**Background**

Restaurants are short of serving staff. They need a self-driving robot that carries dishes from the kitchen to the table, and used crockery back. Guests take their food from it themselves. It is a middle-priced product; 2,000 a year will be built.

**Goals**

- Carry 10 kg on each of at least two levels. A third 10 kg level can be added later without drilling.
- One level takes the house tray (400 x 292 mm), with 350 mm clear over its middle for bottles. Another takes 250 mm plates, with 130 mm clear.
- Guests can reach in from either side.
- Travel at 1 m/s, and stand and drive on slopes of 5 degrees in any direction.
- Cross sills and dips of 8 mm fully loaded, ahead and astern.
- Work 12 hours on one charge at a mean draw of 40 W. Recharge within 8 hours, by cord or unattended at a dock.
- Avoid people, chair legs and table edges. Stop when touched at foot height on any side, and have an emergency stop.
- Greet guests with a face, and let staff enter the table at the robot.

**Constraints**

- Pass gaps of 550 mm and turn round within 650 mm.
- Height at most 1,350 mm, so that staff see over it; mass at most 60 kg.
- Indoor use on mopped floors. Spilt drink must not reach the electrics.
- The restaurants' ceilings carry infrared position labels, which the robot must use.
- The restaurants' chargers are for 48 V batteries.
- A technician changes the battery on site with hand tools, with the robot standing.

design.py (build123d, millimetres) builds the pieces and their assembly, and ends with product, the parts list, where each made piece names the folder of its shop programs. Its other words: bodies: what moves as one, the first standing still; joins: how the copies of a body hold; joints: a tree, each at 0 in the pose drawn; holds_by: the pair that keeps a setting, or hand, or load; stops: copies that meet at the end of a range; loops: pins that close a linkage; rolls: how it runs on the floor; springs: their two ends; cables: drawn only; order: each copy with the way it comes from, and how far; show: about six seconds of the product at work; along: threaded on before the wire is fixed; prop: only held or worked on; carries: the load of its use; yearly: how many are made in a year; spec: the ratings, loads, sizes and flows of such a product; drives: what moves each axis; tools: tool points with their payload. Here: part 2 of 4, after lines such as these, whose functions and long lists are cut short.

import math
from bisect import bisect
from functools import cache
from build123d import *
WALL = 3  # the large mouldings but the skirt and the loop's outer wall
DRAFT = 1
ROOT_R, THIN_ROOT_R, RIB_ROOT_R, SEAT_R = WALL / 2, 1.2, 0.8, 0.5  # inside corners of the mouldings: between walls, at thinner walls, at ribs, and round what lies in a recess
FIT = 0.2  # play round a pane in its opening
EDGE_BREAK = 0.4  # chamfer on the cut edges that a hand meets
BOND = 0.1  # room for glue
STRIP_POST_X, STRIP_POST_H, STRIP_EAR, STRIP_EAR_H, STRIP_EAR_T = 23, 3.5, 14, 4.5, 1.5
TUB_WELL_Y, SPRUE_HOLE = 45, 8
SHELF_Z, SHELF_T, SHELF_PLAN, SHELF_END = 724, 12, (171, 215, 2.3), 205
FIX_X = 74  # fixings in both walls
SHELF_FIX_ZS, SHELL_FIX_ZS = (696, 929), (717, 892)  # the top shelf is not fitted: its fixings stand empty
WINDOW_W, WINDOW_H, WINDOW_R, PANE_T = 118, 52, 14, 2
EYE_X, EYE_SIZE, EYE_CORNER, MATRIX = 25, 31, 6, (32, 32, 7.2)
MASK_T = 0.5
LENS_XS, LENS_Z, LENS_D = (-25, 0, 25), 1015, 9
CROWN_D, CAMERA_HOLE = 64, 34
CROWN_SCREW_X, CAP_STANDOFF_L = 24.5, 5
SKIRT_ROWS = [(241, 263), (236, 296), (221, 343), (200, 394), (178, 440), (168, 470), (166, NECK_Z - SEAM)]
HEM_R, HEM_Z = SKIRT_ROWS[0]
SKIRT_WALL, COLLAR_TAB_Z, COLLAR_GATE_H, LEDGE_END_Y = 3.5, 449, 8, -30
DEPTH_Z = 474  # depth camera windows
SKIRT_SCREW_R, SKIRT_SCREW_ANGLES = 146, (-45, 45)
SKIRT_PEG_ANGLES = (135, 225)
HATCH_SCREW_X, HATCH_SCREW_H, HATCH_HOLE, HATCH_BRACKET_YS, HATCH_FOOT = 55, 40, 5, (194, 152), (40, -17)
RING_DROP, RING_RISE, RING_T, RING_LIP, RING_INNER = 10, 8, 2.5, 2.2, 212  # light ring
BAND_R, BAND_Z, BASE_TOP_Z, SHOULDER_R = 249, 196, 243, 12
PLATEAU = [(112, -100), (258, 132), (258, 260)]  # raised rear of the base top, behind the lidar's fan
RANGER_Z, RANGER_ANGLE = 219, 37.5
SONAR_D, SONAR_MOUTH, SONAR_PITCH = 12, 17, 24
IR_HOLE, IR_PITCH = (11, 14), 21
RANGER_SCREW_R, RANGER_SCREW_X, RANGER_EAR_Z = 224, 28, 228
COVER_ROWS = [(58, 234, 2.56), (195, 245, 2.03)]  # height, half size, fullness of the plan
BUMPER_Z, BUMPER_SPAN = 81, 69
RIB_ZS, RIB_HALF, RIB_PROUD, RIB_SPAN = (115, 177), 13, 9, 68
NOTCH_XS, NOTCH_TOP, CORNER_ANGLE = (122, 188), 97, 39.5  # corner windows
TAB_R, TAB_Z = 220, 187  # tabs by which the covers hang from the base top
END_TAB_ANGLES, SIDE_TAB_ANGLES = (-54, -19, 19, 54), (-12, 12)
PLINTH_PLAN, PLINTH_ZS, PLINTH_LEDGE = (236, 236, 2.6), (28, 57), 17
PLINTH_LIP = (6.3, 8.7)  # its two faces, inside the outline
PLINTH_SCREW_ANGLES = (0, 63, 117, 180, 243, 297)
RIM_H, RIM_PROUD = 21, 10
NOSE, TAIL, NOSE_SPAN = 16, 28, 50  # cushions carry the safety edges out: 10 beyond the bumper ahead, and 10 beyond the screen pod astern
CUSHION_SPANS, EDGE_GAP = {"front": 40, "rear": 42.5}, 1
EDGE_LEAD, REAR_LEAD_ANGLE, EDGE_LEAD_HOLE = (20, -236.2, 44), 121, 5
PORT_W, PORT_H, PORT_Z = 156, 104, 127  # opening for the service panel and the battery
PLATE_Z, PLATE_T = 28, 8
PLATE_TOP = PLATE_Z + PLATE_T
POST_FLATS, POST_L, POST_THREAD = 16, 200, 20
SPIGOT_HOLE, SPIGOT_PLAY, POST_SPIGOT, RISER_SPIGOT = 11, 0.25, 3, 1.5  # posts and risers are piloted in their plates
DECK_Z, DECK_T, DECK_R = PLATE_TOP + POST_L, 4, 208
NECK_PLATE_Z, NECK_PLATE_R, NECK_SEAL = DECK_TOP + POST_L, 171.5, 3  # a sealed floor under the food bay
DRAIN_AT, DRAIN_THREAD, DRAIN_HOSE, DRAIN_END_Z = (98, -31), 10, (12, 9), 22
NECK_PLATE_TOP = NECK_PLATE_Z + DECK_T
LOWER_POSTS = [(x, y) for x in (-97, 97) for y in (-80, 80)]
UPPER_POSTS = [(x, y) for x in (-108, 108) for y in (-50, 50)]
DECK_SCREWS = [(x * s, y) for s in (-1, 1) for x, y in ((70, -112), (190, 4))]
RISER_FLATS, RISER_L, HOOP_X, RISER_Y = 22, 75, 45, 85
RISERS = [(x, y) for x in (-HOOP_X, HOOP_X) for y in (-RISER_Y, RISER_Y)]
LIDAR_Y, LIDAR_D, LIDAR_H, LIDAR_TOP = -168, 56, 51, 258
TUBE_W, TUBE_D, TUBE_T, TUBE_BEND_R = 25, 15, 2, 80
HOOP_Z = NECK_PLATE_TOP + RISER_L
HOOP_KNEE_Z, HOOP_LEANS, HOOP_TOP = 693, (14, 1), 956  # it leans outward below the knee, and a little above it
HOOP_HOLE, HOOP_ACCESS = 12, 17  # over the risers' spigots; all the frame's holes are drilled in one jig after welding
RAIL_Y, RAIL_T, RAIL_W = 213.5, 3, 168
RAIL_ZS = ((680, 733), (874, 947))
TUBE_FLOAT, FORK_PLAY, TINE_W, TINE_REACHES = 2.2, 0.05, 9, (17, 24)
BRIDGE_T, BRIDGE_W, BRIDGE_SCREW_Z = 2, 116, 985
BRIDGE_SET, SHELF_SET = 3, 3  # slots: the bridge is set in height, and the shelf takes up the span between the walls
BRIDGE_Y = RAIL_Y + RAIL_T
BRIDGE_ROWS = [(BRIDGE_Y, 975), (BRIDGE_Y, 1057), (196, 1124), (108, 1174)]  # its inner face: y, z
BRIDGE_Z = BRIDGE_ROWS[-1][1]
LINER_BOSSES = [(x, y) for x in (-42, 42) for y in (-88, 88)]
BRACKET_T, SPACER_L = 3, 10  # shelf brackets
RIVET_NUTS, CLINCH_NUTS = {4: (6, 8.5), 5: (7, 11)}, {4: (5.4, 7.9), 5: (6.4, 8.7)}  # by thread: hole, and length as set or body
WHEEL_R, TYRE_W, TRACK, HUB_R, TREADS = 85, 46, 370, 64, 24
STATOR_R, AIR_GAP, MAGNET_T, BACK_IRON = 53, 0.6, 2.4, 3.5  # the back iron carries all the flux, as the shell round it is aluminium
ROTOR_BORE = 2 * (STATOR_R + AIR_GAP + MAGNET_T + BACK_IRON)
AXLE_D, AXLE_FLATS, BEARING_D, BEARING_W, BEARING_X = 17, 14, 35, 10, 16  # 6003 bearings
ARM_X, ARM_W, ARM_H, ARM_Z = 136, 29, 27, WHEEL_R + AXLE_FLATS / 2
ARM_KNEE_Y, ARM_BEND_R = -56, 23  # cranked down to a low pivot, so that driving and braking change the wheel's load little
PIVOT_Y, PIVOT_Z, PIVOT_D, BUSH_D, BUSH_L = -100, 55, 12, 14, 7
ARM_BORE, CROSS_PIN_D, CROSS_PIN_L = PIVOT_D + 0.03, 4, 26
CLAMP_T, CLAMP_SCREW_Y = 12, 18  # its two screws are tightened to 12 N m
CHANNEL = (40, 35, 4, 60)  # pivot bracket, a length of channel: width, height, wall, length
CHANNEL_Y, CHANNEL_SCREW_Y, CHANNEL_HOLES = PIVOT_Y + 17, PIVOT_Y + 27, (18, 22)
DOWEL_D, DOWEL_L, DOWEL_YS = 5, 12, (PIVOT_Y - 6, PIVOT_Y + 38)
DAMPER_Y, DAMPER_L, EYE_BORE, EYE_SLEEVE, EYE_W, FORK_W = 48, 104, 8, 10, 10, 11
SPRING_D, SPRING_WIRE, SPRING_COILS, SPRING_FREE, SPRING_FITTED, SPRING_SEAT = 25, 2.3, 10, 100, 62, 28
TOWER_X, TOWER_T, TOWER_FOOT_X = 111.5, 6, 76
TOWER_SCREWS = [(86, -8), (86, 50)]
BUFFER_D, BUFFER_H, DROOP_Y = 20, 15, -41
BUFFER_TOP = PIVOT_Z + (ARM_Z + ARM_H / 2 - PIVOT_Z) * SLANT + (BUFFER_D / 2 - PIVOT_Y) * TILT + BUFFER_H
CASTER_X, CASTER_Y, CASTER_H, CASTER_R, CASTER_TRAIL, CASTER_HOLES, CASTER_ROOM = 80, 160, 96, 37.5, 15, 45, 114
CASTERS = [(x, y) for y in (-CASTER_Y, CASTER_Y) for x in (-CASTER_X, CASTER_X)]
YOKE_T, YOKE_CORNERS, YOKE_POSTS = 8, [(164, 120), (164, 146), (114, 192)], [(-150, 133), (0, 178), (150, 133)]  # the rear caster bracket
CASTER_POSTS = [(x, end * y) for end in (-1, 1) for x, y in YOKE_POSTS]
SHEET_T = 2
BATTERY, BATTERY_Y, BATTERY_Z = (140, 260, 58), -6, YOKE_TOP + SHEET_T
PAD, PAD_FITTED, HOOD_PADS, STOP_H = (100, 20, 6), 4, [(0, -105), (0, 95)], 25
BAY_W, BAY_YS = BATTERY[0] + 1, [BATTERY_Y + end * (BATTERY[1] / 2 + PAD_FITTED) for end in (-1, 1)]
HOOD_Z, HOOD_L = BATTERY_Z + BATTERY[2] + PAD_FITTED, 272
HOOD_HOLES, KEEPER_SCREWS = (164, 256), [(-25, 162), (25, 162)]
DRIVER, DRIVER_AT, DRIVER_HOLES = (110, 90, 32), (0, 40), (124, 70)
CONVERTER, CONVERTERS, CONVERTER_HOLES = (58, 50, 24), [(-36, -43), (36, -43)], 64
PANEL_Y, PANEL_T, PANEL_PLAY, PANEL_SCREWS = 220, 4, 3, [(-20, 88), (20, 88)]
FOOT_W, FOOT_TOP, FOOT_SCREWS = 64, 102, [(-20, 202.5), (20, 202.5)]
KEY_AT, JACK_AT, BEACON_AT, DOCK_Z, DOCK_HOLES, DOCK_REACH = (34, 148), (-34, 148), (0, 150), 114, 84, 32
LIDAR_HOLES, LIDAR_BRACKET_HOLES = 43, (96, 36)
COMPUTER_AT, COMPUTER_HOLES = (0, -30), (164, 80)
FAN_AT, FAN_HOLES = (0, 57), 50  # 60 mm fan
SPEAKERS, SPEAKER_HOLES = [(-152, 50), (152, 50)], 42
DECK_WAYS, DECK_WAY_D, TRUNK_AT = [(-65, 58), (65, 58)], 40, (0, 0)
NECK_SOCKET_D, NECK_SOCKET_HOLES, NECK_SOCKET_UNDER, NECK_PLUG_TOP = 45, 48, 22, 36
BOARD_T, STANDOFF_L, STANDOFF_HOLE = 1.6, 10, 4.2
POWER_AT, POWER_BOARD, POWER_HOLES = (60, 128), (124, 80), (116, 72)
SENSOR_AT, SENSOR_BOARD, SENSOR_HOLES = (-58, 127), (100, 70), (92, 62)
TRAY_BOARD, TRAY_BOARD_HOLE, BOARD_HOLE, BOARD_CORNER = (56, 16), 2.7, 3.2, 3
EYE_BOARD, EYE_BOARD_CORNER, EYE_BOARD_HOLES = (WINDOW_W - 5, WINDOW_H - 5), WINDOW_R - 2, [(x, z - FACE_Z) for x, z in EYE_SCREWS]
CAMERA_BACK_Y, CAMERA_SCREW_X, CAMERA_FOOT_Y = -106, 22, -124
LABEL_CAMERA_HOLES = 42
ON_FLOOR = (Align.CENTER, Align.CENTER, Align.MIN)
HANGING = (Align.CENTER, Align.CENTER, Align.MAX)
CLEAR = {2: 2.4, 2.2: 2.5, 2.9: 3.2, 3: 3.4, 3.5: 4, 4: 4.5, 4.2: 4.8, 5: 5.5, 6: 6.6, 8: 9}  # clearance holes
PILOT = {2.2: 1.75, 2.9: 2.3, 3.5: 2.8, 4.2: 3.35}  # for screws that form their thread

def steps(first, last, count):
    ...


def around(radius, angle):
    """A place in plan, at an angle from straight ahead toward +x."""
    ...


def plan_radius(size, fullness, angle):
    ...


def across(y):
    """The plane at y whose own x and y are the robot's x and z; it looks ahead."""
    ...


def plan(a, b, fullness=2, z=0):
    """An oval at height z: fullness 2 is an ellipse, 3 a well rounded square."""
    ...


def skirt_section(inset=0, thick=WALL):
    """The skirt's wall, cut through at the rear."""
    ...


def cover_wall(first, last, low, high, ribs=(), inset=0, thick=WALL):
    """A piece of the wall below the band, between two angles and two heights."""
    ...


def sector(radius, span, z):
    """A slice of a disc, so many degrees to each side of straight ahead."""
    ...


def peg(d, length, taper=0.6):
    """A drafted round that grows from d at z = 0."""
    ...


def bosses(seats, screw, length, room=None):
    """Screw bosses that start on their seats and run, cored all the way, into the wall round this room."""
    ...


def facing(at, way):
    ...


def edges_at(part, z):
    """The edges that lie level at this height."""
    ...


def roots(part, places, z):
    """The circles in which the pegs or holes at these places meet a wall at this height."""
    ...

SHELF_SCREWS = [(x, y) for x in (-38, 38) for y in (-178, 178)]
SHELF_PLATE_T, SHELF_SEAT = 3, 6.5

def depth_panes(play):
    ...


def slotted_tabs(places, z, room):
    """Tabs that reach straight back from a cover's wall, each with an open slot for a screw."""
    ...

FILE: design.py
def make_depth_window():
    """Three panes on one backing, which is bonded behind the collar."""
    with BuildPart() as between:
        revolve(skirt_section(-1, WALL + 1.1), Axis.Z)
        extrude(depth_panes(0), 80, mode=Mode.SUBTRACT)
    with BuildPart() as window:
        with BuildSketch(across(-120)), Locations((0, DEPTH_Z)):
            RectangleRounded(150, 35, 4)
        extrude(amount=80)
        revolve(skirt_section(0.7, WALL + 1.2), Axis.Z, mode=Mode.INTERSECT)
        add(between.part, mode=Mode.SUBTRACT)
    return window.part


RING_R, RING_SPAN = HEM_R - SKIRT_WALL - 0.15, 108


def make_light_ring():
    """The ceiling of the lidar's gap, with a lip that the LED strip lights from behind. Its outer rim is bonded into the skirt's hem; the inner one takes the gates."""
    (r0, z0), (r1, z1) = SKIRT_ROWS[:2]
    top_r = RING_R - RING_RISE * (r0 - r1) / (z1 - z0)
    lip_root, rim_roots = (RING_R - RING_LIP, 0), [(top_r - 1.6, RING_T), (RING_INNER + RING_T, RING_T)]
    with BuildPart() as ring:
        with BuildSketch(Plane.YZ) as section:
            Polygon((RING_INNER, 0), lip_root, (HEM_R - RING_LIP, -RING_DROP), (HEM_R, -RING_DROP), (RING_R, 0),
                    (top_r, RING_RISE), (top_r - 1.4, RING_RISE), *rim_roots, (RING_INNER + RING_T - 0.2, RING_RISE), (RING_INNER - 0.2, RING_RISE), align=None)
            fillet([section.vertices().sort_by_distance(corner)[0] for corner in rim_roots], THIN_ROOT_R)
            fillet(section.vertices().sort_by_distance(lip_root)[0], RING_LIP / 2)
        revolve(axis=Axis.Z)
        loft([sector(260, 180 - RING_SPAN + more, z).rotate(Axis.Z, 180) for more, z in ((0, 0), (1, -RING_DROP))], mode=Mode.SUBTRACT)
    return ring.part


# ---- Base


def plateau(inset, z):
    with BuildSketch(Plane.XY.offset(z)) as outline:
        Polygon(*PLATEAU, *((-x, y) for x, y in PLATEAU[::-1]), align=None)
        fillet(outline.vertices(), 40)
        if inset:
            offset(amount=-inset)
    return outline.sketch


def base_top_body(inset):
    with BuildPart() as raised:
        with Locations((0, 0, 225)):
            Cone(HEM_R + 4 - inset, HEM_R - inset, HEM_Z - 225 - inset, align=ON_FLOOR, rotation=(0, 0, 90))
        loft([plateau(inset, 220), plateau(inset + 2, HEM_Z + 5)], mode=Mode.INTERSECT)
        fillet([raised.edges().sort_by_distance((side * HEM_R, 85, BASE_TOP_Z))[0] for side in (-1, 1)], ROOT_R + WALL + 0.5 - inset)
    with BuildPart() as body:
        with Locations((0, 0, BAND_Z)):
            Cone(BAND_R - inset, BAND_R - 2 - inset, BASE_TOP_Z - BAND_Z - inset, align=ON_FLOOR, rotation=(0, 0, 90))
        fillet(body.edges().sort_by(Axis.Z)[-1], SHOULDER_R - inset)
        add(raised.part)
        if not inset:
            fillet(body.edges(Select.NEW), ROOT_R)
    return body.part


TAB_ANGLES = [turn + a for turn, angles in zip((0, 90, 180, 270), (END_TAB_ANGLES, SIDE_TAB_ANGLES) * 2) for a in angles]
RANGER_SEATS = [Rot(0, 0, a) * Pos(x, -RANGER_SCREW_R, RANGER_EAR_Z) for a in (0, -RANGER_ANGLE, RANGER_ANGLE) for x in (-RANGER_SCREW_X, RANGER_SCREW_X)]


def make_base_top():
    room, seats = base_top_body(WALL - 0.5), [Pos(*around(TAB_R, a), TAB_Z + WALL) for a in TAB_ANGLES]
    with BuildPart() as legs:  # hollow legs that end in the covers' screw bosses
        with Locations(*seats):
            add(peg(11.5, 80, DRAFT))
        add(room + Pos(0, 0, TAB_Z) * disc(2 * HEM_R, 20), mode=Mode.INTERSECT)
    with BuildPart() as hollow:
        add(base_top_body(WALL))
        fillet(edges_at(hollow, HEM_Z - WALL), ROOT_R)
    with BuildPart() as top:
        add(base_top_body(0))
        add(hollow.part, mode=Mode.SUBTRACT)
        with BuildSketch(Plane.XY.offset(HEM_Z)):  # opening round the electronics
            add(plateau(12, 0))
            Circle(TAB_R - 10, mode=Mode.INTERSECT)
        extrude(amount=-WALL, taper=-3, mode=Mode.SUBTRACT)
        add(legs.part)
        fillet(top.edges(Select.LAST).filter_by(GeomType.CIRCLE).filter_by_position(Axis.Z, BAND_Z, HEM_Z), THIN_ROOT_R)
        with Locations(*seats):
            add(peg(PILOT[4.2], 12, -0.55), mode=Mode.SUBTRACT)
            with Locations((0, 0, 11)):
                add(peg(7.6, 70, DRAFT), mode=Mode.SUBTRACT)
        add(bosses(RANGER_SEATS, 2.9, 20, room))
        with Locations((0, LIDAR_Y, BASE_TOP_Z)):
            Hole(LIDAR_D / 2 + 2, 5)
            with GridLocations(*LIDAR_BRACKET_HOLES, 2, 2):
                Hole(3, 5)  # over the screws' tips
        with Locations(*((x, y, BASE_TOP_Z) for x, y in DECK_SCREWS)):
            CounterSinkHole(1.9, 3.4, 5, 90)
        with Locations(*(across(-BAND_R).location * Pos(x, RANGER_Z) for x in (-SONAR_PITCH / 2, SONAR_PITCH / 2))):
            CounterSinkHole(SONAR_D / 2, SONAR_MOUTH / 2 + 1.5, 8, 110)
        for x, y in (around(BAND_R - 2, side * RANGER_ANGLE + k * math.degrees(IR_PITCH / 2 / BAND_R)) for side in (-1, 1) for k in (-1, 1)):
            with BuildSketch(across(y + 8)), Locations((x, RANGER_Z)):  # they run straight ahead, with the slide
                RectangleRounded(IR_HOLE[0] * math.cos(math.radians(RANGER_ANGLE)), IR_HOLE[1], 1)
            extrude(amount=18, taper=-DRAFT, mode=Mode.SUBTRACT)
    return top.part


def hung_cover(span, low, tab_angles, ribs=()):
    with BuildPart() as cover:
        add(cover_wall(0.1 - span, span - 0.1, low, BAND_Z - 1.5, ribs))
        room = cover_wall(-span, span, TAB_Z - 2, TAB_Z + WALL + 2, (), 0.6, 50)
        add(slotted_tabs([around(TAB_R, a) for a in tab_angles], TAB_Z, room))
    return cover.part


def corner_notch(play, low):
    """The outline, seen from ahead, of the window at the bumper's lower corner on +x."""
    with BuildSketch(across(-120)) as notch, Locations((sum(NOTCH_XS) / 2, (NOTCH_TOP + play + low) / 2)):
        Rectangle(NOTCH_XS[1] - NOTCH_XS[0] + 2 * play, NOTCH_TOP + play - low)
    return notch.sketch


def make_bumper():
    notch = corner_notch(0, BUMPER_Z - 5)
    with BuildPart() as flange:  # it passes a kick to the plinth's apron
        with BuildSketch(across(-200)), Locations((0, BUMPER_Z + 1.7)):
            Rectangle(2 * NOTCH_XS[0] - 40, 2)
        extrude(amount=40, taper=-0.6)
        add(cover_wall(-30, 30, BUMPER_Z - 2, BUMPER_Z + 6, (), 0.6, 30), mode=Mode.INTERSECT)
        extrude(plinth_outline(PLINTH_LEDGE - WALL - 0.8, BUMPER_Z), 5, mode=Mode.SUBTRACT)
    with BuildPart() as bumper:
        add(hung_cover(BUMPER_SPAN, BUMPER_Z, END_TAB_ANGLES, RIB_ZS))
        add(flange.part)
        fillet(bumper.edges(Select.NEW).sort_by(Axis.Z)[-1], ROOT_R)
        extrude(notch, 140, mode=Mode.SUBTRACT)
        extrude(notch.mirror(Plane.YZ), 140, dir=(0, -1, 0), mode=Mode.SUBTRACT)
    return bumper.part


def make_side_cover():
    return hung_cover(90 - BUMPER_SPAN, COVER_ROWS[0][0], SIDE_TAB_ANGLES)


def make_rear_cover():
    with BuildPart() as cover:
        add(hung_cover(BUMPER_SPAN, COVER_ROWS[0][0], END_TAB_ANGLES))
        with BuildSketch(across(-180)):  # service opening and vents
            with Locations((0, PORT_Z)):
                RectangleRounded(PORT_W, PORT_H, 8)
            with Locations((-120, PORT_Z), (120, PORT_Z)), GridLocations(1, 11, 1, 6):
                SlotOverall(56, 5)
        extrude(amount=80, mode=Mode.SUBTRACT)
    return cover.part


def make_left_corner_window():
    """Drawn looking straight ahead."""
    with BuildPart() as window:
        add(cover_wall(CORNER_ANGLE - 12, CORNER_ANGLE + 12, BUMPER_Z, NOTCH_TOP + 4, (), WALL + 0.1, PANE_T), rotation=(0, 0, -CORNER_ANGLE))
    return window.part


def make_right_corner_window():
    return mirror(make_left_corner_window(), Plane.YZ)


PLINTH_SCREWS = [around(plan_radius(PLINTH_PLAN[0] - 12, PLINTH_PLAN[2], a), a) for a in PLINTH_SCREW_ANGLES]


def plinth_outline(inset, z):
    a, b, fullness = PLINTH_PLAN
    inset += (z - PLINTH_ZS[1]) * math.tan(math.radians(DRAFT))
    return plan(a - inset, b - inset, fullness, z)


def rim_outline(proud, z):
    """The plinth's outline with the swell of both cushions, and so much further out."""
    size = PLINTH_PLAN[0] + proud - (z - PLINTH_ZS[1]) * math.tan(math.radians(DRAFT))
    swell = lambda angle: (TAIL if angle < 270 else NOSE) * math.cos(math.pi / 2 * min(abs((angle + 90) % 180 - 90) / NOSE_SPAN, 1)) ** 2
    points = [Vector(around(plan_radius(size, PLINTH_PLAN[2], a) + swell(a), a)) for a in steps(90, 450, 40)[:-1]]
    with BuildSketch(Plane.XY.offset(z)) as outline:
        with BuildLine():
            add(Edge.make_spline(points, periodic=True, parameters=list(range(41))))
        make_face()
    return outline.sketch


def cushion_bodies(end):
    """The front or rear slice of all that the safety edges go round, and the plinth's share of it."""
    low, high = PLINTH_ZS[0], PLINTH_ZS[0] + RIM_H
    with BuildPart() as whole:
        loft([rim_outline(0, z) for z in (low, high)])
        loft([sector(300, CUSHION_SPANS[end] - less, z).rotate(Axis.Z, 180 * (end == "rear")) for less, z in ((0, low - 1), (0.2, high + 1))], mode=Mode.INTERSECT)
        if end == "front":
            with BuildSketch(across(-200)), Locations((EDGE_LEAD[0], EDGE_LEAD[2] + 2)):  # notch for the edge's lead
                Trapezoid(EDGE_LEAD_HOLE, 8, 86, rotation=180)
            extrude(amount=80, mode=Mode.SUBTRACT)
    with BuildPart() as seat:
        loft([plinth_outline(-BOND / 2, z) for z in (low - 1, high + 1)])
    return whole.part, seat.part


def cushion(end):
    """A rubber crescent behind a safety edge, which gives on after the edge has switched."""
    whole, seat = cushion_bodies(end)
    with BuildPart() as crescent:
        add(whole)
        add(seat, mode=Mode.SUBTRACT)
    return crescent.part


def make_edge_cushion():
    return cushion("front")


def make_rear_cushion():
    return cushion("rear")


def rounded_wall(far, inset, z, inward, up):
    """The body within a wall of the plinth that comes from the outline far to this inset, and rounds into the level z. inward and up are the radius, signed for the way it turns."""
    turns = steps(0, math.radians(80), 4)
    outlines = [plinth_outline(inset + inward * (1 - math.cos(a)), z + up * (math.sin(a) - math.sin(turns[-1]))) for a in turns]
    with BuildPart() as body:
        loft([far, outlines[0]], ruled=True)
        loft(outlines)
    return body.part

def plinth_moulding():
    low, high = PLINTH_ZS
    with BuildPart() as apron:  # the recessed wall below the bumper
        add(rounded_wall(plinth_outline(PLINTH_LEDGE - WALL, BUMPER_Z + 3), PLINTH_LEDGE - WALL, high, -THIN_ROOT_R, -THIN_ROOT_R))
        loft([plinth_outline(PLINTH_LEDGE - 0.5, z) for z in (high - 2, BUMPER_Z + 4)], ruled=True, mode=Mode.SUBTRACT)
        loft([sector(260, BUMPER_SPAN + more, z) for more, z in ((5, high - 2), (4, BUMPER_Z + 4))], mode=Mode.INTERSECT)
    with BuildPart() as lip:  # behind the lower edges of the side and rear covers
        add(rounded_wall(plinth_outline(PLINTH_LIP[0], high + 7), PLINTH_LIP[0], high, -THIN_ROOT_R, -THIN_ROOT_R))
        add(rounded_wall(plinth_outline(PLINTH_LIP[1] - 0.4, high + 8), PLINTH_LIP[1], high, THIN_ROOT_R, -THIN_ROOT_R), mode=Mode.SUBTRACT)
        loft([sector(280, BUMPER_SPAN + more, z) for more, z in ((6, high - 2), (7, high + 8))], mode=Mode.SUBTRACT)
    with BuildPart() as plinth:
        loft([plinth_outline(0, low), plinth_outline(0, high - 1.5), plinth_outline(1.5, high)], ruled=True)
        add([lip.part, apron.part])
        add(rounded_wall(plinth_outline(WALL, low), WALL, high - WALL, ROOT_R, ROOT_R), mode=Mode.SUBTRACT)
        extrude(plinth_outline(PLINTH_LEDGE, high), -WALL, mode=Mode.SUBTRACT)
        add(bosses([Pos(x, y, PLATE_TOP) for x, y in PLINTH_SCREWS], 4.2, high - WALL - PLATE_TOP))
        fillet(roots(plinth, PLINTH_SCREWS, high - WALL), SEAT_R)
    return plinth.part


REAR_LEAD = facing((*around(plan_radius(PLINTH_PLAN[0], PLINTH_PLAN[2], REAR_LEAD_ANGLE), REAR_LEAD_ANGLE), EDGE_LEAD[2]), (*around(1, REAR_LEAD_ANGLE), 0))
EDGE_LEADS = [facing(EDGE_LEAD, (0, -1, 0)), REAR_LEAD]


def make_plinth():
    with BuildPart() as plinth:
        add(plinth_moulding())
        with Locations(*EDGE_LEADS):
            Hole(EDGE_LEAD_HOLE / 2, 2 * WALL)
    return plinth.part


# ---- Sheet metal


def grid(at, pitch):
    """The four corners of a hole pattern."""
    w, h = pitch if isinstance(pitch, tuple) else (pitch, pitch)
    return [(at[0] + i * w / 2, at[1] + j * h / 2) for i in (-1, 1) for j in (-1, 1)]


def both_sides(places):
    return [(side * x, y) for side in (-1, 1) for x, y in places]


PIVOT_SCREWS = both_sides(grid((ARM_X, CHANNEL_SCREW_Y), CHANNEL_HOLES))
DOWELS = both_sides([(ARM_X, y) for y in DOWEL_YS])
DRIVER_WAYS = [around(TAB_R, turn + s * END_TAB_ANGLES[-1]) for turn in (0, 180) for s in (-1, 1)]
DROOP_SCREWS = both_sides([(ARM_X, DROOP_Y)])
HOOD_UNIT_SCREWS = grid(DRIVER_AT, DRIVER_HOLES) + [(x, y + j * CONVERTER_HOLES / 2) for x, y in CONVERTERS for j in (-1, 1)]
DECK_UNIT_SCREWS = grid(COMPUTER_AT, COMPUTER_HOLES) + [p for at in SPEAKERS for p in grid(at, SPEAKER_HOLES)]
BOARD_SCREWS = grid(POWER_AT, POWER_HOLES) + grid(SENSOR_AT, SENSOR_HOLES)
SKIRT_SCREWS = [around(SKIRT_SCREW_R, a) for a in SKIRT_SCREW_ANGLES + SKIRT_PEG_ANGLES]
HATCH_FEET = [both_sides([(HATCH_FOOT[0], y + HATCH_FOOT[1])]) for y in HATCH_BRACKET_YS]


def holes(*patterns, plane=Plane.XY):
    """Circles for each (diameter, places)."""
    with BuildSketch(plane) as circles:
        for d, places in patterns:
            with Locations(*places):
                Circle(d / 2)
    return circles.sketch


def folded(plane, corners, thick):
    """The section of a bent sheet: corners of one face, with the metal to their left."""
    points, inner = [Vector(p) for p in corners], {6: 8, 8: 12}.get(thick, thick)
    lefts = [(b - a).normalized().rotate(Axis.Z, 90) for a, b in zip(points, points[1:])]
    pairs = list(zip([lefts[0], *lefts], [*lefts, lefts[-1]]))
    others = [p + (a + b) * (thick / (1 + a.dot(b))) for p, (a, b) in zip(points, pairs)]
    with BuildSketch(plane) as section:
        Polygon(*points, *others[::-1], align=None)
        for p, q, (a, b) in list(zip(points, others, pairs))[1:-1]:
            for corner, radius in zip((q, p) if a.cross(b).Z > 0 else (p, q), (inner, inner + thick)):
                fillet(section.vertices().sort_by_distance(corner)[0], radius)
    return section.sketch


def mirrored(half):
    """Corners from left to right, given those of the right half."""
    return [(-a, b) for a, b in half[::-1]] + list(half)


def open_rims(face):
    """The edges of a plate's face that a hand meets: its outline, and the holes that stay open for a driver."""
    ways = face.inner_wires().filter_by(lambda rim: any(math.dist(tuple(rim.bounding_box().center())[:2], at) < 0.1 for at in DRIVER_WAYS))
    return [face.outer_wire(), *ways]


def edges_broken(blank):
    """A flat plate with its open rims chamfered on both sides."""
    with BuildPart() as plate:
        add(blank)
        chamfer([edge for side in (0, -1) for rim in open_rims(plate.faces().sort_by(Axis.Z)[side]) for edge in rim.edges()], EDGE_BREAK)
    return plate.part


PLATE_THREADS = ((6, both_sides(TOWER_SCREWS) + DROOP_SCREWS + PIVOT_SCREWS), (4, FOOT_SCREWS))


def base_plate_blank():
    with BuildPart() as plate:
        with BuildSketch():
            with BuildLine():
                edge = lambda a: around(plan_radius(PLINTH_PLAN[0] - WALL - 1.5, PLINTH_PLAN[2], a), a)
                for a in range(0, 360, 30):
                    ThreePointArc(edge(a - 15), edge(a), edge(a + 15))
            make_face()
            for x, y in CASTERS:
                SlotCenterPoint((1.5 * x, 1.5 * y), (x, y), CASTER_ROOM, mode=Mode.SUBTRACT)
            with Locations(*both_sides([(TRACK / 2 + 30, 0)])):
                RectangleRounded(116, 2 * WHEEL_R + 6, 8, mode=Mode.SUBTRACT)
                RectangleRounded(194, 64, 8, mode=Mode.SUBTRACT)  # way to the axle clamps
            add(holes((SPIGOT_HOLE, LOWER_POSTS + CASTER_POSTS), *PLATE_THREADS, (DOWEL_D - 0.02, DOWELS), (DRAIN_HOSE[0] + 1, [DRAIN_AT]),
                      (CLEAR[5], PLINTH_SCREWS)), mode=Mode.SUBTRACT)
            with Locations(*DRIVER_WAYS):
                Circle(6, mode=Mode.SUBTRACT)  # lets a driver up to the cover screws
        extrude(amount=PLATE_T)
    return plate.part


def make_base_plate():
    with BuildPart() as plate:
        add(edges_broken(base_plate_blank()))
        chamfer([mouth for _, places in PLATE_THREADS for mouth in roots(plate, places, 0)], EDGE_BREAK)
    return plate.part


def make_deck():
    with BuildPart() as deck:
        with BuildSketch():
            Circle(DECK_R)
            add(holes((SPIGOT_HOLE, LOWER_POSTS + UPPER_POSTS), (DRAIN_HOSE[0] + 1, [DRAIN_AT]), (LIDAR_D + 4, [(0, LIDAR_Y)]), (DECK_WAY_D + 6, DECK_WAYS), (56, [FAN_AT]), (44, SPEAKERS),
                      (4, grid((0, LIDAR_Y), LIDAR_BRACKET_HOLES) + DECK_UNIT_SCREWS + grid(FAN_AT, FAN_HOLES) + HATCH_FEET[0]), (3, DECK_SCREWS), (STANDOFF_HOLE, BOARD_SCREWS)), mode=Mode.SUBTRACT)
        extrude(amount=DECK_T)
    return deck.part


def make_neck_plate():
    with BuildPart() as plate:
        with BuildSketch():
            Circle(NECK_PLATE_R)
            add(holes((SPIGOT_HOLE, UPPER_POSTS + RISERS), (NECK_SOCKET_D + 1, [TRUNK_AT]), (DRAIN_THREAD, [DRAIN_AT]),
                      (4, SKIRT_SCREWS + HATCH_FEET[1] + both_sides([(CAMERA_SCREW_X, CAMERA_FOOT_Y)]) + grid(TRUNK_AT, NECK_SOCKET_HOLES))), mode=Mode.SUBTRACT)
        extrude(amount=DECK_T)
    return plate.part


YOKE_SINK = 18.2  # for ISO 10642 M8


def caster_bracket_blank():
    """Drawn at the rear. It stands on three posts, and carries two casters above their openings in the base plate."""
    with BuildPart() as bracket:
        with BuildSketch() as outline:
            Polygon(*mirrored(YOKE_CORNERS), align=None)
            fillet(outline.vertices(), 9)
            add(holes((SPIGOT_HOLE, YOKE_POSTS), (6, both_sides(grid((CASTER_X, CASTER_Y), CASTER_HOLES))), (4, grid((0, 0), HOOD_HOLES)[1::2] + KEEPER_SCREWS)), mode=Mode.SUBTRACT)
        extrude(amount=YOKE_T)
    return bracket.part


def make_caster_bracket():
    with BuildPart() as bracket:
        add(caster_bracket_blank())
        with Locations(*((x, y, YOKE_T) for x, y in YOKE_POSTS)):
            CounterSinkHole(SPIGOT_HOLE / 2, YOKE_SINK / 2, YOKE_T, 90)
    return bracket.part


def make_left_damper_tower():
    """A wall beside the swing arm, with an ear for the damper and a tab for the bump stop."""
    top_z, fork_z, front, back = ARM_Z + DAMPER_L, BUFFER_TOP - 15, -20, DAMPER_Y + 14
    foot = [(TOWER_FOOT_X, PLATE_TOP), (TOWER_X, PLATE_TOP)]
    with BuildPart() as tower:
        extrude(folded(across(back), [*foot, (TOWER_X, fork_z)], TOWER_T), back - front)
        extrude(folded(across(-front), [(TOWER_X, fork_z), (TOWER_X, BUFFER_TOP), (ARM_X + 13, BUFFER_TOP)], TOWER_T), -2 * front)
        with BuildSketch(Plane.YZ.offset(TOWER_X)) as ear:
            Polygon((-front + 6, fork_z), (back, fork_z), (back, top_z + 12), (DAMPER_Y - 13, top_z + 12), align=None)
            fillet(ear.vertices().group_by(Axis.Y)[-1], 10)
        extrude(amount=-TOWER_T)
        with BuildSketch(Plane.YZ.offset(TOWER_X)):
            with Locations((DAMPER_Y, top_z)):
                Circle(4.25)
            with Locations((0, WHEEL_R)):
                SlotCenterToCenter(22, 18, rotation=90)  # for the motor's lead
        extrude(amount=-TOWER_T, mode=Mode.SUBTRACT)
        extrude(holes((CLEAR[6], TOWER_SCREWS), (6, [(ARM_X, 0)])), top_z, mode=Mode.SUBTRACT)
    return tower.part


def make_right_damper_tower():
    return mirror(make_left_damper_tower(), Plane.YZ)


HOOD_FOOT = HOOD_L - HOOD_HOLES[1]
HOOD_SPAN = HOOD_HOLES[0] + HOOD_FOOT


def make_battery_hood():
    """A tunnel on four feet: it guides the pack, and carries the motor driver and the converters."""
    side, foot = BAY_W / 2, BATTERY_Z - HOOD_Z
    with BuildPart() as hood:
        extrude(folded(Plane.XZ, mirrored([(side, 0), (side, foot), (HOOD_SPAN / 2, foot)]), SHEET_T), HOOD_L / 2, both=True)
        with Locations((0, 0, foot)):
            Box(HOOD_SPAN, HOOD_L - 4 * HOOD_FOOT, 3 * SHEET_T, align=ON_FLOOR, mode=Mode.SUBTRACT)
        extrude(holes((CLEAR[5], grid((0, 0), HOOD_HOLES)), (CLINCH_NUTS[4][0], HOOD_UNIT_SCREWS)), HOOD_Z, both=True, mode=Mode.SUBTRACT)
    return hood.part


def make_battery_cradle():
    """The floor that the pack slides on, from one caster bracket to the other; its front end is turned up as the stop."""
    with BuildPart() as cradle:
        extrude(folded(Plane.YZ, [(BAY_YS[0] - SHEET_T, SHEET_T + STOP_H), (BAY_YS[0] - SHEET_T, 0), (KEEPER_SCREWS[0][1] + 9, 0)], SHEET_T), PAD[0] / 2 + 2, both=True)
        with BuildSketch():
            RectangleRounded(HOOD_SPAN, HOOD_L, 5)
            with Locations(*both_sides([(BAY_W / 2 + 20, 0)])):
                RectangleRounded(40, HOOD_L - 4 * HOOD_FOOT, 5, mode=Mode.SUBTRACT)
        extrude(amount=SHEET_T)
        extrude(holes((CLEAR[5], grid((0, 0), HOOD_HOLES) + KEEPER_SCREWS)), SHEET_T, mode=Mode.SUBTRACT)
    return cradle.part


def make_battery_keeper():
    """Its slots let it be pushed home against the pack."""
    with BuildPart() as keeper:
        extrude(folded(Plane.YZ, [(BAY_YS[1], STOP_H), (BAY_YS[1], 0), (KEEPER_SCREWS[0][1] + 9, 0)], SHEET_T), PAD[0] / 2 + 2, both=True)
        with BuildSketch(), Locations(*KEEPER_SCREWS):
            SlotCenterToCenter(4, CLEAR[4], rotation=90)
        extrude(amount=SHEET_T, mode=Mode.SUBTRACT)
    return keeper.part


def make_battery_pad():
    with BuildPart() as pad:
        with BuildSketch():
            RectangleRounded(*PAD[:2], 5)
        extrude(amount=PAD[2])
    return pad.part


def make_panel_foot():
    back = PANEL_Y - PANEL_T
    with BuildPart() as foot:
        extrude(folded(Plane.YZ, [(FOOT_SCREWS[0][1] - 6.5, PLATE_TOP), (back, PLATE_TOP), (back, FOOT_TOP)], PANEL_T), FOOT_W / 2, both=True)
        extrude(holes((5, PANEL_SCREWS), plane=across(back)), PANEL_T, mode=Mode.SUBTRACT)
        extrude(holes((CLEAR[4], FOOT_SCREWS)), PLATE_TOP + PANEL_T, mode=Mode.SUBTRACT)
    return foot.part


def make_service_panel():
    """It is the battery's door as well: it comes off through the rear cover's opening, and hangs on its leads' slack."""
    with BuildPart() as panel:
        with BuildSketch():
            with Locations((0, PORT_Z)):
                RectangleRounded(PORT_W - 2 * PANEL_PLAY, PORT_H - 2 * PANEL_PLAY, 6)
            add(holes((19.2, [KEY_AT]), (16.2, [JACK_AT]), (12.2, [BEACON_AT]), (14, [(0, DOCK_Z)]), (4, both_sides([(DOCK_HOLES / 2, DOCK_Z)])), (CLEAR[5], PANEL_SCREWS)), mode=Mode.SUBTRACT)
        extrude(amount=PANEL_T)
    return panel.part


def make_hatch_bracket():
    """One stands on the deck and one hangs under the neck plate; each has two ears for the hatch's screws."""
    with BuildPart() as bracket:
        extrude(folded(Plane.YZ, [(HATCH_FOOT[1] - 7, 0), (0, 0), (0, HATCH_SCREW_H + 8)], PANEL_T), HATCH_SCREW_X + 8, both=True)
        with BuildSketch(Plane.XZ):
            with Locations((0, HATCH_SCREW_H)):
                RectangleRounded(2 * HATCH_SCREW_X - 16, HATCH_SCREW_H, 6)
            add(holes((4, both_sides([(HATCH_SCREW_X, HATCH_SCREW_H)]))))
        extrude(amount=PANEL_T, mode=Mode.SUBTRACT)
        fillet(bracket.edges().filter_by(Axis.Y).group_by(Axis.Z)[-1], 5)
        extrude(holes((CLEAR[4], both_sides([HATCH_FOOT]))), PANEL_T, mode=Mode.SUBTRACT)
    return bracket.part


LIDAR_Z = LIDAR_TOP - LIDAR_H


def make_lidar_bracket():
    side, high = LIDAR_D / 2 + 5, DECK_Z - LIDAR_Z
    with BuildPart() as bracket:
        extrude(folded(Plane.XZ, mirrored([(side, 0), (side, high), (LIDAR_BRACKET_HOLES[0] / 2 + 7, high)]), SHEET_T), LIDAR_D / 2, both=True)
        extrude(holes((CLEAR[3], grid((0, 0), LIDAR_HOLES)), (CLEAR[4], grid((0, 0), LIDAR_BRACKET_HOLES))), LIDAR_H, mode=Mode.SUBTRACT)
    return bracket.part


def make_camera_bracket():
    back, high = CAMERA_BACK_Y + SHEET_T - CAMERA_FOOT_Y, DEPTH_Z - NECK_PLATE_TOP
    with BuildPart() as bracket:
        extrude(folded(Plane.YZ, [(-8, 0), (back, 0), (back, high + 8)], SHEET_T), CAMERA_SCREW_X + 9, both=True)
        extrude(holes((CLEAR[4], both_sides([(CAMERA_SCREW_X, 0)]))), SHEET_T, mode=Mode.SUBTRACT)
        with BuildSketch(across(back)):
            add(holes((CLEAR[3], both_sides([(CAMERA_SCREW_X, high)]))))
            with Locations((0, high)):
                RectangleRounded(24, 28, 3)  # open at the top, for the camera's plug
        extrude(amount=SHEET_T, mode=Mode.SUBTRACT)
    return bracket.part


# ---- Upper frame

HOOP_Y = RAIL_Y + RAIL_T + TUBE_FLOAT + TUBE_D / 2
HOOP_CORNERS = [(HOOP_Y + (z - HOOP_KNEE_Z) * math.tan(math.radians(HOOP_LEANS[z > HOOP_KNEE_Z])), z) for z in (HOOP_Z + TUBE_D / 2, HOOP_KNEE_Z, HOOP_TOP)]


def make_hoop():
    """One tube gives an upright in the front wall and one in the rear."""
    with BuildPart() as hoop:
        with BuildLine(Plane.YZ) as path:
            FilletPolyline(*mirrored(HOOP_CORNERS), radius=TUBE_BEND_R)
        with BuildSketch(Plane(path.wire() @ 0, (1, 0, 0), path.wire() % 0)):
            RectangleRounded(TUBE_W, TUBE_D, 3)
            RectangleRounded(TUBE_W - 2 * TUBE_T, TUBE_D - 2 * TUBE_T, 1, mode=Mode.SUBTRACT)
        sweep(path=path.wire())
        with Locations(*((0, y, HOOP_Z + TUBE_D) for y in (-RISER_Y, RISER_Y))):
            CounterBoreHole(HOOP_HOLE / 2, HOOP_ACCESS / 2, TUBE_D / 2, TUBE_D)
        with Locations(*((0, y, HOOP_Z + TUBE_D) for y in (-TUB_WELL_Y, TUB_WELL_Y))):
            Hole(RIVET_NUTS[4][0] / 2, 2 * TUBE_T)
    return hoop.part


def rail(level):
    """Drawn in the rear wall. Two forks at each end reach back along an upright's flanks; the upper rail has two ears for the head bridge."""
    (low, high), tip, back = RAIL_ZS[level], RAIL_Y + TINE_REACHES[level], across(RAIL_Y + RAIL_T)
    fork = (TUBE_W + TINE_W) / 2 + FORK_PLAY
    with BuildPart() as plate:
        for x in (side * HOOP_X + tine * fork for side in (-1, 1) for tine in (-1, 1)):
            extrude(folded(Plane.YZ.offset(x), [(tip, high), (RAIL_Y, high), (RAIL_Y, low), (tip, low)], RAIL_T), TINE_W / 2, both=True)
        with BuildSketch(back):
            with Locations((0, (low + high) / 2)):
                RectangleRounded(RAIL_W, high - low - 16, 3)
            if level:
                with Locations(*both_sides([(HOOP_X, BRIDGE_SCREW_Z - 20)])):
                    RectangleRounded(TUBE_W - 2 * RAIL_T, 64, 3)
                add(holes((4, both_sides([(HOOP_X, BRIDGE_SCREW_Z)]))), mode=Mode.SUBTRACT)
            else:
                with Locations(*both_sides([(HOOP_X, HOOP_KNEE_Z - 5)])):
                    Rectangle(2 * fork - TINE_W, 20, mode=Mode.SUBTRACT)  # room for the hoop's knee
            add(holes((RIVET_NUTS[5][0], both_sides([(FIX_X, SHELF_FIX_ZS[level])])), (CLEAR[5], both_sides([(FIX_X, SHELL_FIX_ZS[level])]))), mode=Mode.SUBTRACT)
        extrude(amount=RAIL_T)
    return plate.part


def make_lower_rail():
    return rail(0)


def make_upper_rail():
    return rail(1)


def make_head_bridge():
    with BuildPart() as bridge:
        extrude(folded(Plane.YZ, mirrored(BRIDGE_ROWS[::-1]), BRIDGE_T), BRIDGE_W / 2, both=True)
        with BuildSketch(Plane.XZ):
            with Locations(*both_sides([(HOOP_X, BRIDGE_SCREW_Z)])):
                SlotCenterToCenter(BRIDGE_SET, 5, rotation=90)
            with Locations((0, BRIDGE_SCREW_Z + 38)):
                RectangleRounded(44, 50, 5)  # room for the leads' bends
        extrude(amount=BRIDGE_Y + 5, both=True, mode=Mode.SUBTRACT)
        extrude(holes((CLEAR[4], LINER_BOSSES), (STANDOFF_HOLE, both_sides([(CROWN_SCREW_X, 0)])), (2, [(0, s * LABEL_CAMERA_HOLES / 2) for s in (-1, 1)]),
                      plane=Plane.XY.offset(BRIDGE_Z)), BRIDGE_T, mode=Mode.SUBTRACT)
    return bridge.part


def make_shelf_bracket():
    """For the rear wall; the origin lies between its two screws, on the spacers."""
    top, reach = SHELF_Z - SHELF_T - SHELF_FIX_ZS[0], RAIL_Y - SPACER_L - SHELF_SCREWS[-1][1]
    with BuildPart() as bracket:
        extrude(folded(Plane.YZ, [(-reach - 12, top - BRACKET_T), (-BRACKET_T, top - BRACKET_T), (-BRACKET_T, 0)], BRACKET_T), SHELF_SCREWS[-1][0] + 12, both=True)
        with BuildSketch(Plane.XZ):
            SlotCenterToCenter(2 * FIX_X, 16)
            add(holes((CLEAR[5], both_sides([(FIX_X, 0)]))), mode=Mode.SUBTRACT)
        extrude(amount=BRACKET_T)
        extrude(holes((CLINCH_NUTS[5][0], both_sides([(SHELF_SCREWS[-1][0], -reach)]))), top, mode=Mode.SUBTRACT)
    return bracket.part


def shelf_plate_blank():
    with BuildPart() as plate:
        with BuildSketch():
            with BuildLine():
                side = ThreePointArc((58, 5 - SHELF_END), (SHELF_PLAN[0] - 6, 0), (58, SHELF_END - 5))
                other = mirror(side, Plane.YZ).edge()
                Line(side @ 0, other @ 0)
                Line(side @ 1, other @ 1)
            make_face()
            with Locations(*SHELF_SCREWS):
                SlotCenterToCenter(SHELF_SET, CLEAR[6], rotation=90, mode=Mode.SUBTRACT)
        extrude(amount=SHELF_PLATE_T)
    return plate.part


def make_shelf_plate():
    return edges_broken(shelf_plate_blank())


# ---- Turned, milled and sawn pieces


def pillar(flats, length, spigot):
    """Hexagon bar, with a spigot and an M8 thread at both ends."""
    with BuildPart() as part:
        with Locations((0, 0, -spigot)):
            Cylinder((SPIGOT_HOLE - SPIGOT_PLAY) / 2, length + 2 * spigot, align=ON_FLOOR)
        chamfer(part.edges().filter_by(GeomType.CIRCLE), 0.5)
        add(hexagon(flats, length))
        with Locations(facing((0, 0, -spigot), (0, 0, -1)), Pos(0, 0, length + spigot)):
            CounterBoreHole(3.4, 4, POST_THREAD, POST_THREAD + 4)
    return part.part


def make_post():
    return pillar(POST_FLATS, POST_L, POST_SPIGOT)


def make_caster_post():
    return pillar(POST_FLATS, CASTER_H - PLATE_TOP, RISER_SPIGOT)


def make_riser():
    return pillar(RISER_FLATS, RISER_L, RISER_SPIGOT)


SHAFT_L, SHAFT_CHAMFER = CHANNEL[0] + 8, 1


def make_pivot_shaft():
    """Bright bar, h9. It turns with its arm in the two bushes of a pivot bracket."""
    with BuildPart() as shaft:
        Cylinder(PIVOT_D / 2, SHAFT_L)
        chamfer(shaft.edges().filter_by(GeomType.CIRCLE), SHAFT_CHAMFER)
        with Locations(facing((0, 0, 0), (0, 1, 0))):
            Hole(CROSS_PIN_D / 2, PIVOT_D)
    return shaft.part


CHANNEL_FEET, CHANNEL_DOWELS = grid((CHANNEL_SCREW_Y - CHANNEL_Y, 0), CHANNEL_HOLES[::-1]), [(y - CHANNEL_Y, 0) for y in DOWEL_YS]


def make_pivot_bracket():
    """Drawn along x. Two dowels set its bore square to the way of travel."""
    w, h, wall, length = CHANNEL
    with BuildPart() as bracket:
        Box(length, w, h, align=ON_FLOOR)
        with Locations((0, 0, wall)):
            Box(length, w - 2 * wall, h, align=ON_FLOOR, mode=Mode.SUBTRACT)
        with Locations(facing((PIVOT_Y - CHANNEL_Y, 0, PIVOT_Z - PLATE_TOP), (0, 1, 0))):
            Hole(BUSH_D / 2, w)
        extrude(holes((CLEAR[6], CHANNEL_FEET), (DOWEL_D + 0.1, CHANNEL_DOWELS)), wall, mode=Mode.SUBTRACT)
    return bracket.part


AXLE_SLOT, FORK_FROM = AXLE_D + 0.1, DAMPER_Y - 18
ARM_LINE = [(PIVOT_Y, PIVOT_Z - ARM_Z), (ARM_KNEE_Y, 0), (DAMPER_Y, 0)]


def make_swing_arm():
    """The origin lies on the axle's upper flat, in line with the damper's eye."""
    with BuildPart() as arm:
        with BuildSketch(Plane.YZ):
            with BuildLine(mode=Mode.PRIVATE) as middle:
                FilletPolyline(*ARM_LINE, radius=ARM_BEND_R)
            SlotArc(middle.wire(), ARM_H)
        extrude(amount=ARM_W / 2, both=True)
        for (y, z), d in ((ARM_LINE[0], ARM_BORE), (ARM_LINE[-1], EYE_BORE)):
            with Locations(*(facing((s * ARM_W / 2, y, z), (s, 0, 0)) for s in (-1, 1))):
                CounterSinkHole(d / 2, d / 2 + 0.4, ARM_W, 90)
        with Locations(facing((0, *ARM_LINE[0]), (0, -1, 0))):
            Hole(CROSS_PIN_D / 2, ARM_H)
        Box(ARM_W, AXLE_SLOT, ARM_H, align=HANGING, mode=Mode.SUBTRACT)
        with BuildSketch():
            with Locations((0, FORK_FROM + 30)):
                SlotOverall(60, FORK_W, rotation=90)
            with Locations((0, -CLAMP_SCREW_Y), (0, CLAMP_SCREW_Y)):
                Circle(4)
        extrude(amount=ARM_H, both=True, mode=Mode.SUBTRACT)
    return arm.part


def make_axle_clamp():
    with BuildPart() as clamp:
        with BuildSketch():
            RectangleRounded(ARM_W - 1, 2 * CLAMP_SCREW_Y + 24, 4)
            add(holes((CLEAR[8], [(0, -CLAMP_SCREW_Y), (0, CLAMP_SCREW_Y)])), mode=Mode.SUBTRACT)
        extrude(amount=CLAMP_T)
    return clamp.part


def sleeve(d, bore, length):
    with BuildPart() as part:
        Cylinder(d / 2, length, align=ON_FLOOR)
        Hole(bore / 2)
    return part.part


def make_suspension_spring():
    return sleeve(SPRING_D, SPRING_D - 2 * SPRING_WIRE, SPRING_FITTED)


# ---- Panes and boards


def make_face_window():
    with BuildPart() as pane:
        with BuildSketch():
            RectangleRounded(WINDOW_W, WINDOW_H, WINDOW_R)
        extrude(amount=PANE_T)
    return pane.part


def make_face_mask():
    """Self-adhesive film on the unbroken window: it lets only the eyes' light out."""
    with BuildPart() as mask:
        with BuildSketch():
            RectangleRounded(WINDOW_W, WINDOW_H, WINDOW_R)
            with Locations(*both_sides([(EYE_X, 0)])):
                RectangleRounded(EYE_SIZE, EYE_SIZE, EYE_CORNER, mode=Mode.SUBTRACT)
        extrude(amount=MASK_T)
    return mask.part


def disc(d, thick):
    with BuildPart() as part:
        Cylinder(d / 2, thick, align=ON_FLOOR)
    return part.part


def make_crown_window():
    return disc(CROWN_D, PANE_T)


def make_face_lens():
    return disc(LENS_D - FIT, PANE_T)


def board(size, corner, hole, places):
    with BuildPart() as bare:
        with BuildSketch():
            RectangleRounded(*size, corner)
            add(holes((hole, places)), mode=Mode.SUBTRACT)
        extrude(amount=BOARD_T)
    return bare.part


def make_power_board():
    return board(POWER_BOARD, BOARD_CORNER, BOARD_HOLE, grid((0, 0), POWER_HOLES))

def make_sensor_board():
    return board(SENSOR_BOARD, BOARD_CORNER, BOARD_HOLE, grid((0, 0), SENSOR_HOLES))


def make_eye_board():
    return board(EYE_BOARD, EYE_BOARD_CORNER, BOARD_HOLE, EYE_BOARD_HOLES)


def make_tray_sensor_board():
    return board(TRAY_BOARD, BOARD_CORNER, TRAY_BOARD_HOLE, both_sides([(STRIP_POST_X, 0)]))


# ---- Standard parts

HEADS = {"ISO4762": {2: (3.8, 2), 8: (13, 8)}, "ISO7380": {3: (5.7, 1.65), 4: (7.6, 2.2), 5: (9.5, 2.75), 6: (10.5, 3.3), 8: (14, 4.4)},
         "ISO10642": {3: (6.7, 1.86), 8: (17.92, 4.96)}, "TAPPING": {2.2: (4.2, 1.8), 2.9: (5.5, 2.4), 3.5: (6.6, 2.9), 4.2: (8, 3.5)}}


@cache
def screw(name):
    """A screw by its name, such as ISO4762 M8x20."""
    kind, size = name.split()
    d, length = map(float, size.lstrip("M").split("x"))
    head, high = HEADS[kind][d]
    with BuildPart() as part:
        Cylinder(d / 2, length, align=HANGING)
        if kind == "ISO10642":
            Cone(d / 2, head / 2, high, align=HANGING)
        else:
            Cylinder(head / 2, high, align=ON_FLOOR)
            chamfer(part.edges().sort_by(Axis.Z)[-1], high * (0.1 if kind == "ISO4762" else 0.6))
        with BuildSketch(part.faces().sort_by(Axis.Z)[-1]):
            RegularPolygon(0.3 * d, 6, major_radius=False)
        extrude(amount=-high / 2, mode=Mode.SUBTRACT)
    return part.part


def hexagon(flats, high, bore=0):
    with BuildPart() as part:
        with BuildSketch():
            RegularPolygon(flats / 2, 6, major_radius=False)
        extrude(amount=high)
        if bore:
            Hole(bore / 2)
    return part.part


def stepped(*rounds, bore=0):
    """A round part from (diameter, from, to) along z."""
    with BuildPart() as part:
        for d, low, high in rounds:
            with Locations((0, 0, low)):
                Cylinder(d / 2, high - low, align=ON_FLOOR)
        if bore:
            Hole(bore / 2)
    return part.part


def make_droop_screw():
    with BuildPart() as bolt:
        add(hexagon(10, 4))
        Cylinder(3, 40, align=HANGING)
    return bolt.part


def make_damper_nut():
    with BuildPart() as nut:
        add(hexagon(13, 6.8))
        Cylinder(6, 9.2, align=ON_FLOOR)
        Hole(4)
    return nut.part


def clinch_nut(d):
    hole, body = CLINCH_NUTS[d]
    return stepped((hole, -0.9, 0), (body, 0, 2), bore=d)


def rivet_nut(d):
    hole, length = RIVET_NUTS[d]
    return stepped((hole, -length, 0), bore=d)


DAMPER_GROOVE = (6, ARM_W + 0.3, 0.75)  # for DIN 6799 6


def make_damper_pin():
    (groove_d, groove_at, groove_w), d = DAMPER_GROOVE, EYE_BORE - 0.04
    return stepped((12, -2, 0), (d, 0, groove_at), (groove_d, groove_at, groove_at + groove_w), (d, groove_at + groove_w, groove_at + 3))


def make_pivot_bush():
    return stepped((BUSH_D + 0.04, 1 - BUSH_L, 0), (20, 0, 1), bore=PIVOT_D + 0.06)


def make_cross_pin():
    with BuildPart() as pin:
        Cylinder(CROSS_PIN_D / 2, CROSS_PIN_L, align=ON_FLOOR)
        chamfer(pin.edges().filter_by(GeomType.CIRCLE), 0.3)
        Hole(CROSS_PIN_D / 2 - 0.8)
    return pin.part


def e_clip(groove, outside, thick):
    with BuildPart() as clip:
        add(sleeve(outside, groove, thick))
        with Locations((0, -outside / 2)):
            Box(0.85 * groove, outside, 4, mode=Mode.SUBTRACT)
    return clip.part


def make_cable_clip():
    """It stands on a rail, and holds the cables that run up a wall side by side."""
    with BuildPart() as clip:
        Box(40, 20, 2, align=ON_FLOOR)
        Box(40, 5, 19, align=ON_FLOOR)
        with Locations((0, 0, 13)):
            Box(36, 5, 9, mode=Mode.SUBTRACT)
    return clip.part


LEAD_CLIP = (84, 51, 112)  # where a motor's lead is held


def make_lead_clip():
    reach = TOWER_X - TOWER_T - LEAD_CLIP[0]
    with BuildPart() as clip:
        Box(18, 18, 2, align=ON_FLOOR)
        Box(4, 6, reach, align=ON_FLOOR)
        with Locations(facing((0, 0, reach), (0, 1, 0))):
            Cylinder(4.7, 6)
            Hole(3.1, 6)
    return clip.part


def make_grommet():
    return stepped((DECK_WAY_D + 11, -2, 0), (DECK_WAY_D + 6, 0, DECK_T), (DECK_WAY_D + 11, DECK_T, DECK_T + 2), bore=DECK_WAY_D)


def make_tub_plug():
    with BuildPart() as plug:
        add(stepped((SPRUE_HOLE + 1.4, -WALL - 2, -WALL), (SPRUE_HOLE + 1, -WALL, 0), (12, 0, 0.9)))
        add(stepped((4, -WALL - 2, -0.5)), mode=Mode.SUBTRACT)
    return plug.part


def make_well_plug():
    with BuildPart() as plug:
        Cone(5.3, 5.8, 8, align=HANGING)
        add(stepped((7, -8, -2)), mode=Mode.SUBTRACT)
    return plug.part


def make_dowel():
    with BuildPart() as dowel:
        Cylinder(DOWEL_D / 2, DOWEL_L, align=ON_FLOOR)
        chamfer(dowel.edges().filter_by(GeomType.CIRCLE), 0.4)
    return dowel.part


SPOUT_HEX = 5


def make_drain_spout():
    """It is screwed into the neck plate from below, and ends flush with its top."""
    with BuildPart() as spout:
        add(stepped((DRAIN_THREAD, 0, DECK_T), (DRAIN_HOSE[1] + 0.6, -SPOUT_HEX - 18, -SPOUT_HEX)))
        chamfer(spout.edges().sort_by(Axis.Z)[0], 0.8)
        with Locations((0, 0, -SPOUT_HEX)):
            add(hexagon(14, SPOUT_HEX))
        Hole(3.5)
    return spout.part


# ---- Hub motor: z runs along the axle, outward from the middle of the tyre

AXLE_END = ARM_X - ARM_W / 2 - TRACK / 2


def make_hub_stator():
    """The axle with its flats, and the wound stack of 27 teeth on a web."""
    with BuildPart() as stator:
        add(stepped((AXLE_D, AXLE_END, BEARING_X + BEARING_W / 2), (22, BEARING_W / 2 - BEARING_X, BEARING_X - BEARING_W / 2), (70, -2, 2)))
        with BuildSketch():
            Circle(STATOR_R)
            Circle(33, mode=Mode.SUBTRACT)
            with PolarLocations(50, 27):
                Rectangle(20, 2.5, mode=Mode.SUBTRACT)
        extrude(amount=14, both=True)
        with Locations(*((0, s * (AXLE_FLATS / 2 + 2), AXLE_END) for s in (-1, 1))):
            Box(AXLE_D, 4, ARM_W, align=ON_FLOOR, mode=Mode.SUBTRACT)
        with Locations((0, 0, AXLE_END)):
            Hole(4, 50)  # for the lead
    return stator.part


def make_hub_rotor():
    half = TYRE_W / 2
    with BuildPart() as rotor:
        add(stepped((2 * HUB_R, 2 - half, half - 2), (48, -half - 3, half + 2)))
        chamfer(rotor.edges().filter_by(GeomType.CIRCLE).group_by(SortBy.RADIUS)[-1], 1)
        add(stepped((ROTOR_BORE, 6 - half, half - 6), bore=44), mode=Mode.SUBTRACT)
        add(stepped((46, BEARING_W / 2 - BEARING_X, BEARING_X - BEARING_W / 2), (BEARING_D, -BEARING_X - BEARING_W / 2, BEARING_X + BEARING_W / 2), (28, -half - 3, half - 1)), mode=Mode.SUBTRACT)
    return rotor.part


def make_hub_magnets():
    """Fifteen pole pairs on their back iron."""
    with BuildPart() as ring:
        with BuildSketch():
            Circle(ROTOR_BORE / 2)
            Circle(STATOR_R + AIR_GAP, mode=Mode.SUBTRACT)
            with PolarLocations(STATOR_R, 30):
                Rectangle(2 * (AIR_GAP + MAGNET_T), 1, mode=Mode.SUBTRACT)
        extrude(amount=14, both=True)
    return ring.part


def make_tyre():
    with BuildPart() as tyre:
        Cylinder(WHEEL_R, TYRE_W)
        fillet(tyre.edges().filter_by(GeomType.CIRCLE), 9)
        Hole(HUB_R)
        with Locations((0, 0, -15), (0, 0, 15)), PolarLocations(WHEEL_R, TREADS):
            Box(5, 3, 18, mode=Mode.SUBTRACT)
    return tyre.part


# ---- Damper and casters


def damper_end(bore, *rounds):
    with BuildPart() as end:
        add(stepped(*rounds))
        Cylinder(bore / 2 + 3, EYE_W, rotation=(0, 90, 0))
        Cylinder(bore / 2 + 0.03, 2 * EYE_W, rotation=(0, 90, 0), mode=Mode.SUBTRACT)
    return end.part


def make_damper_body():
    with BuildPart() as body:
        add(damper_end(EYE_BORE, (9, 0, 18), (18, 18, 70)))
        with Locations((0, 0, 70)):
            Hole(3.03, 48)
    return body.part


def make_damper_rod():
    seat = SPRING_SEAT + SPRING_FITTED - DAMPER_L
    return damper_end(EYE_SLEEVE, (9, seat, 0), (28, seat, seat + 3), (18, seat - 3, seat), (6, -64, seat))


def make_caster_plate():
    with BuildPart() as plate:
        with BuildSketch():
            RectangleRounded(60, 60, 6)
            add(holes((6.5, grid((0, 0), CASTER_HOLES))), mode=Mode.SUBTRACT)
        extrude(amount=-3)
        add(stepped((44, -8, -3), (10, -14, -8), (16, -16, -14)))
    return plate.part


def make_caster_fork():
    axle = (CASTER_TRAIL, CASTER_R - CASTER_H)
    with BuildPart() as fork:
        with BuildSketch(Plane.YZ) as cheek:
            Polygon((-16, -12), (axle[0] - 8, axle[1] - 8), (axle[0] + 9, axle[1] - 8), (16, -12), align=None)
            fillet(cheek.vertices().group_by(Axis.Y)[0], 6)
        extrude(amount=14, both=True)
        Box(22, 100, 200, mode=Mode.SUBTRACT)
        add(stepped((44, -13.95, -8.05), bore=10.1))
        with Locations((0, *axle)):
            Cylinder(4, 30, rotation=(0, 90, 0))
    return fork.part


def make_caster_wheel():
    with BuildPart() as wheel:
        Cylinder(CASTER_R, 21)
        fillet(wheel.edges().filter_by(GeomType.CIRCLE), 6)
        Hole(4.04)
    return wheel.part




ANTENNAS, COMPUTER = [(-62, -40), (62, -40)], (150, 104, 42)
TOUCH_SENSOR, CHIN_SENSOR, STOP_DEPTH = (40, 30, 10), (66, 12, 7), 20


def port(at, way, upright=False):
    """A socket's mouth; its z looks out of the unit."""
    return Plane(at, (0, 0, 1) if upright else (0, 1, 0) if way[0] else (1, 0, 0), way).location
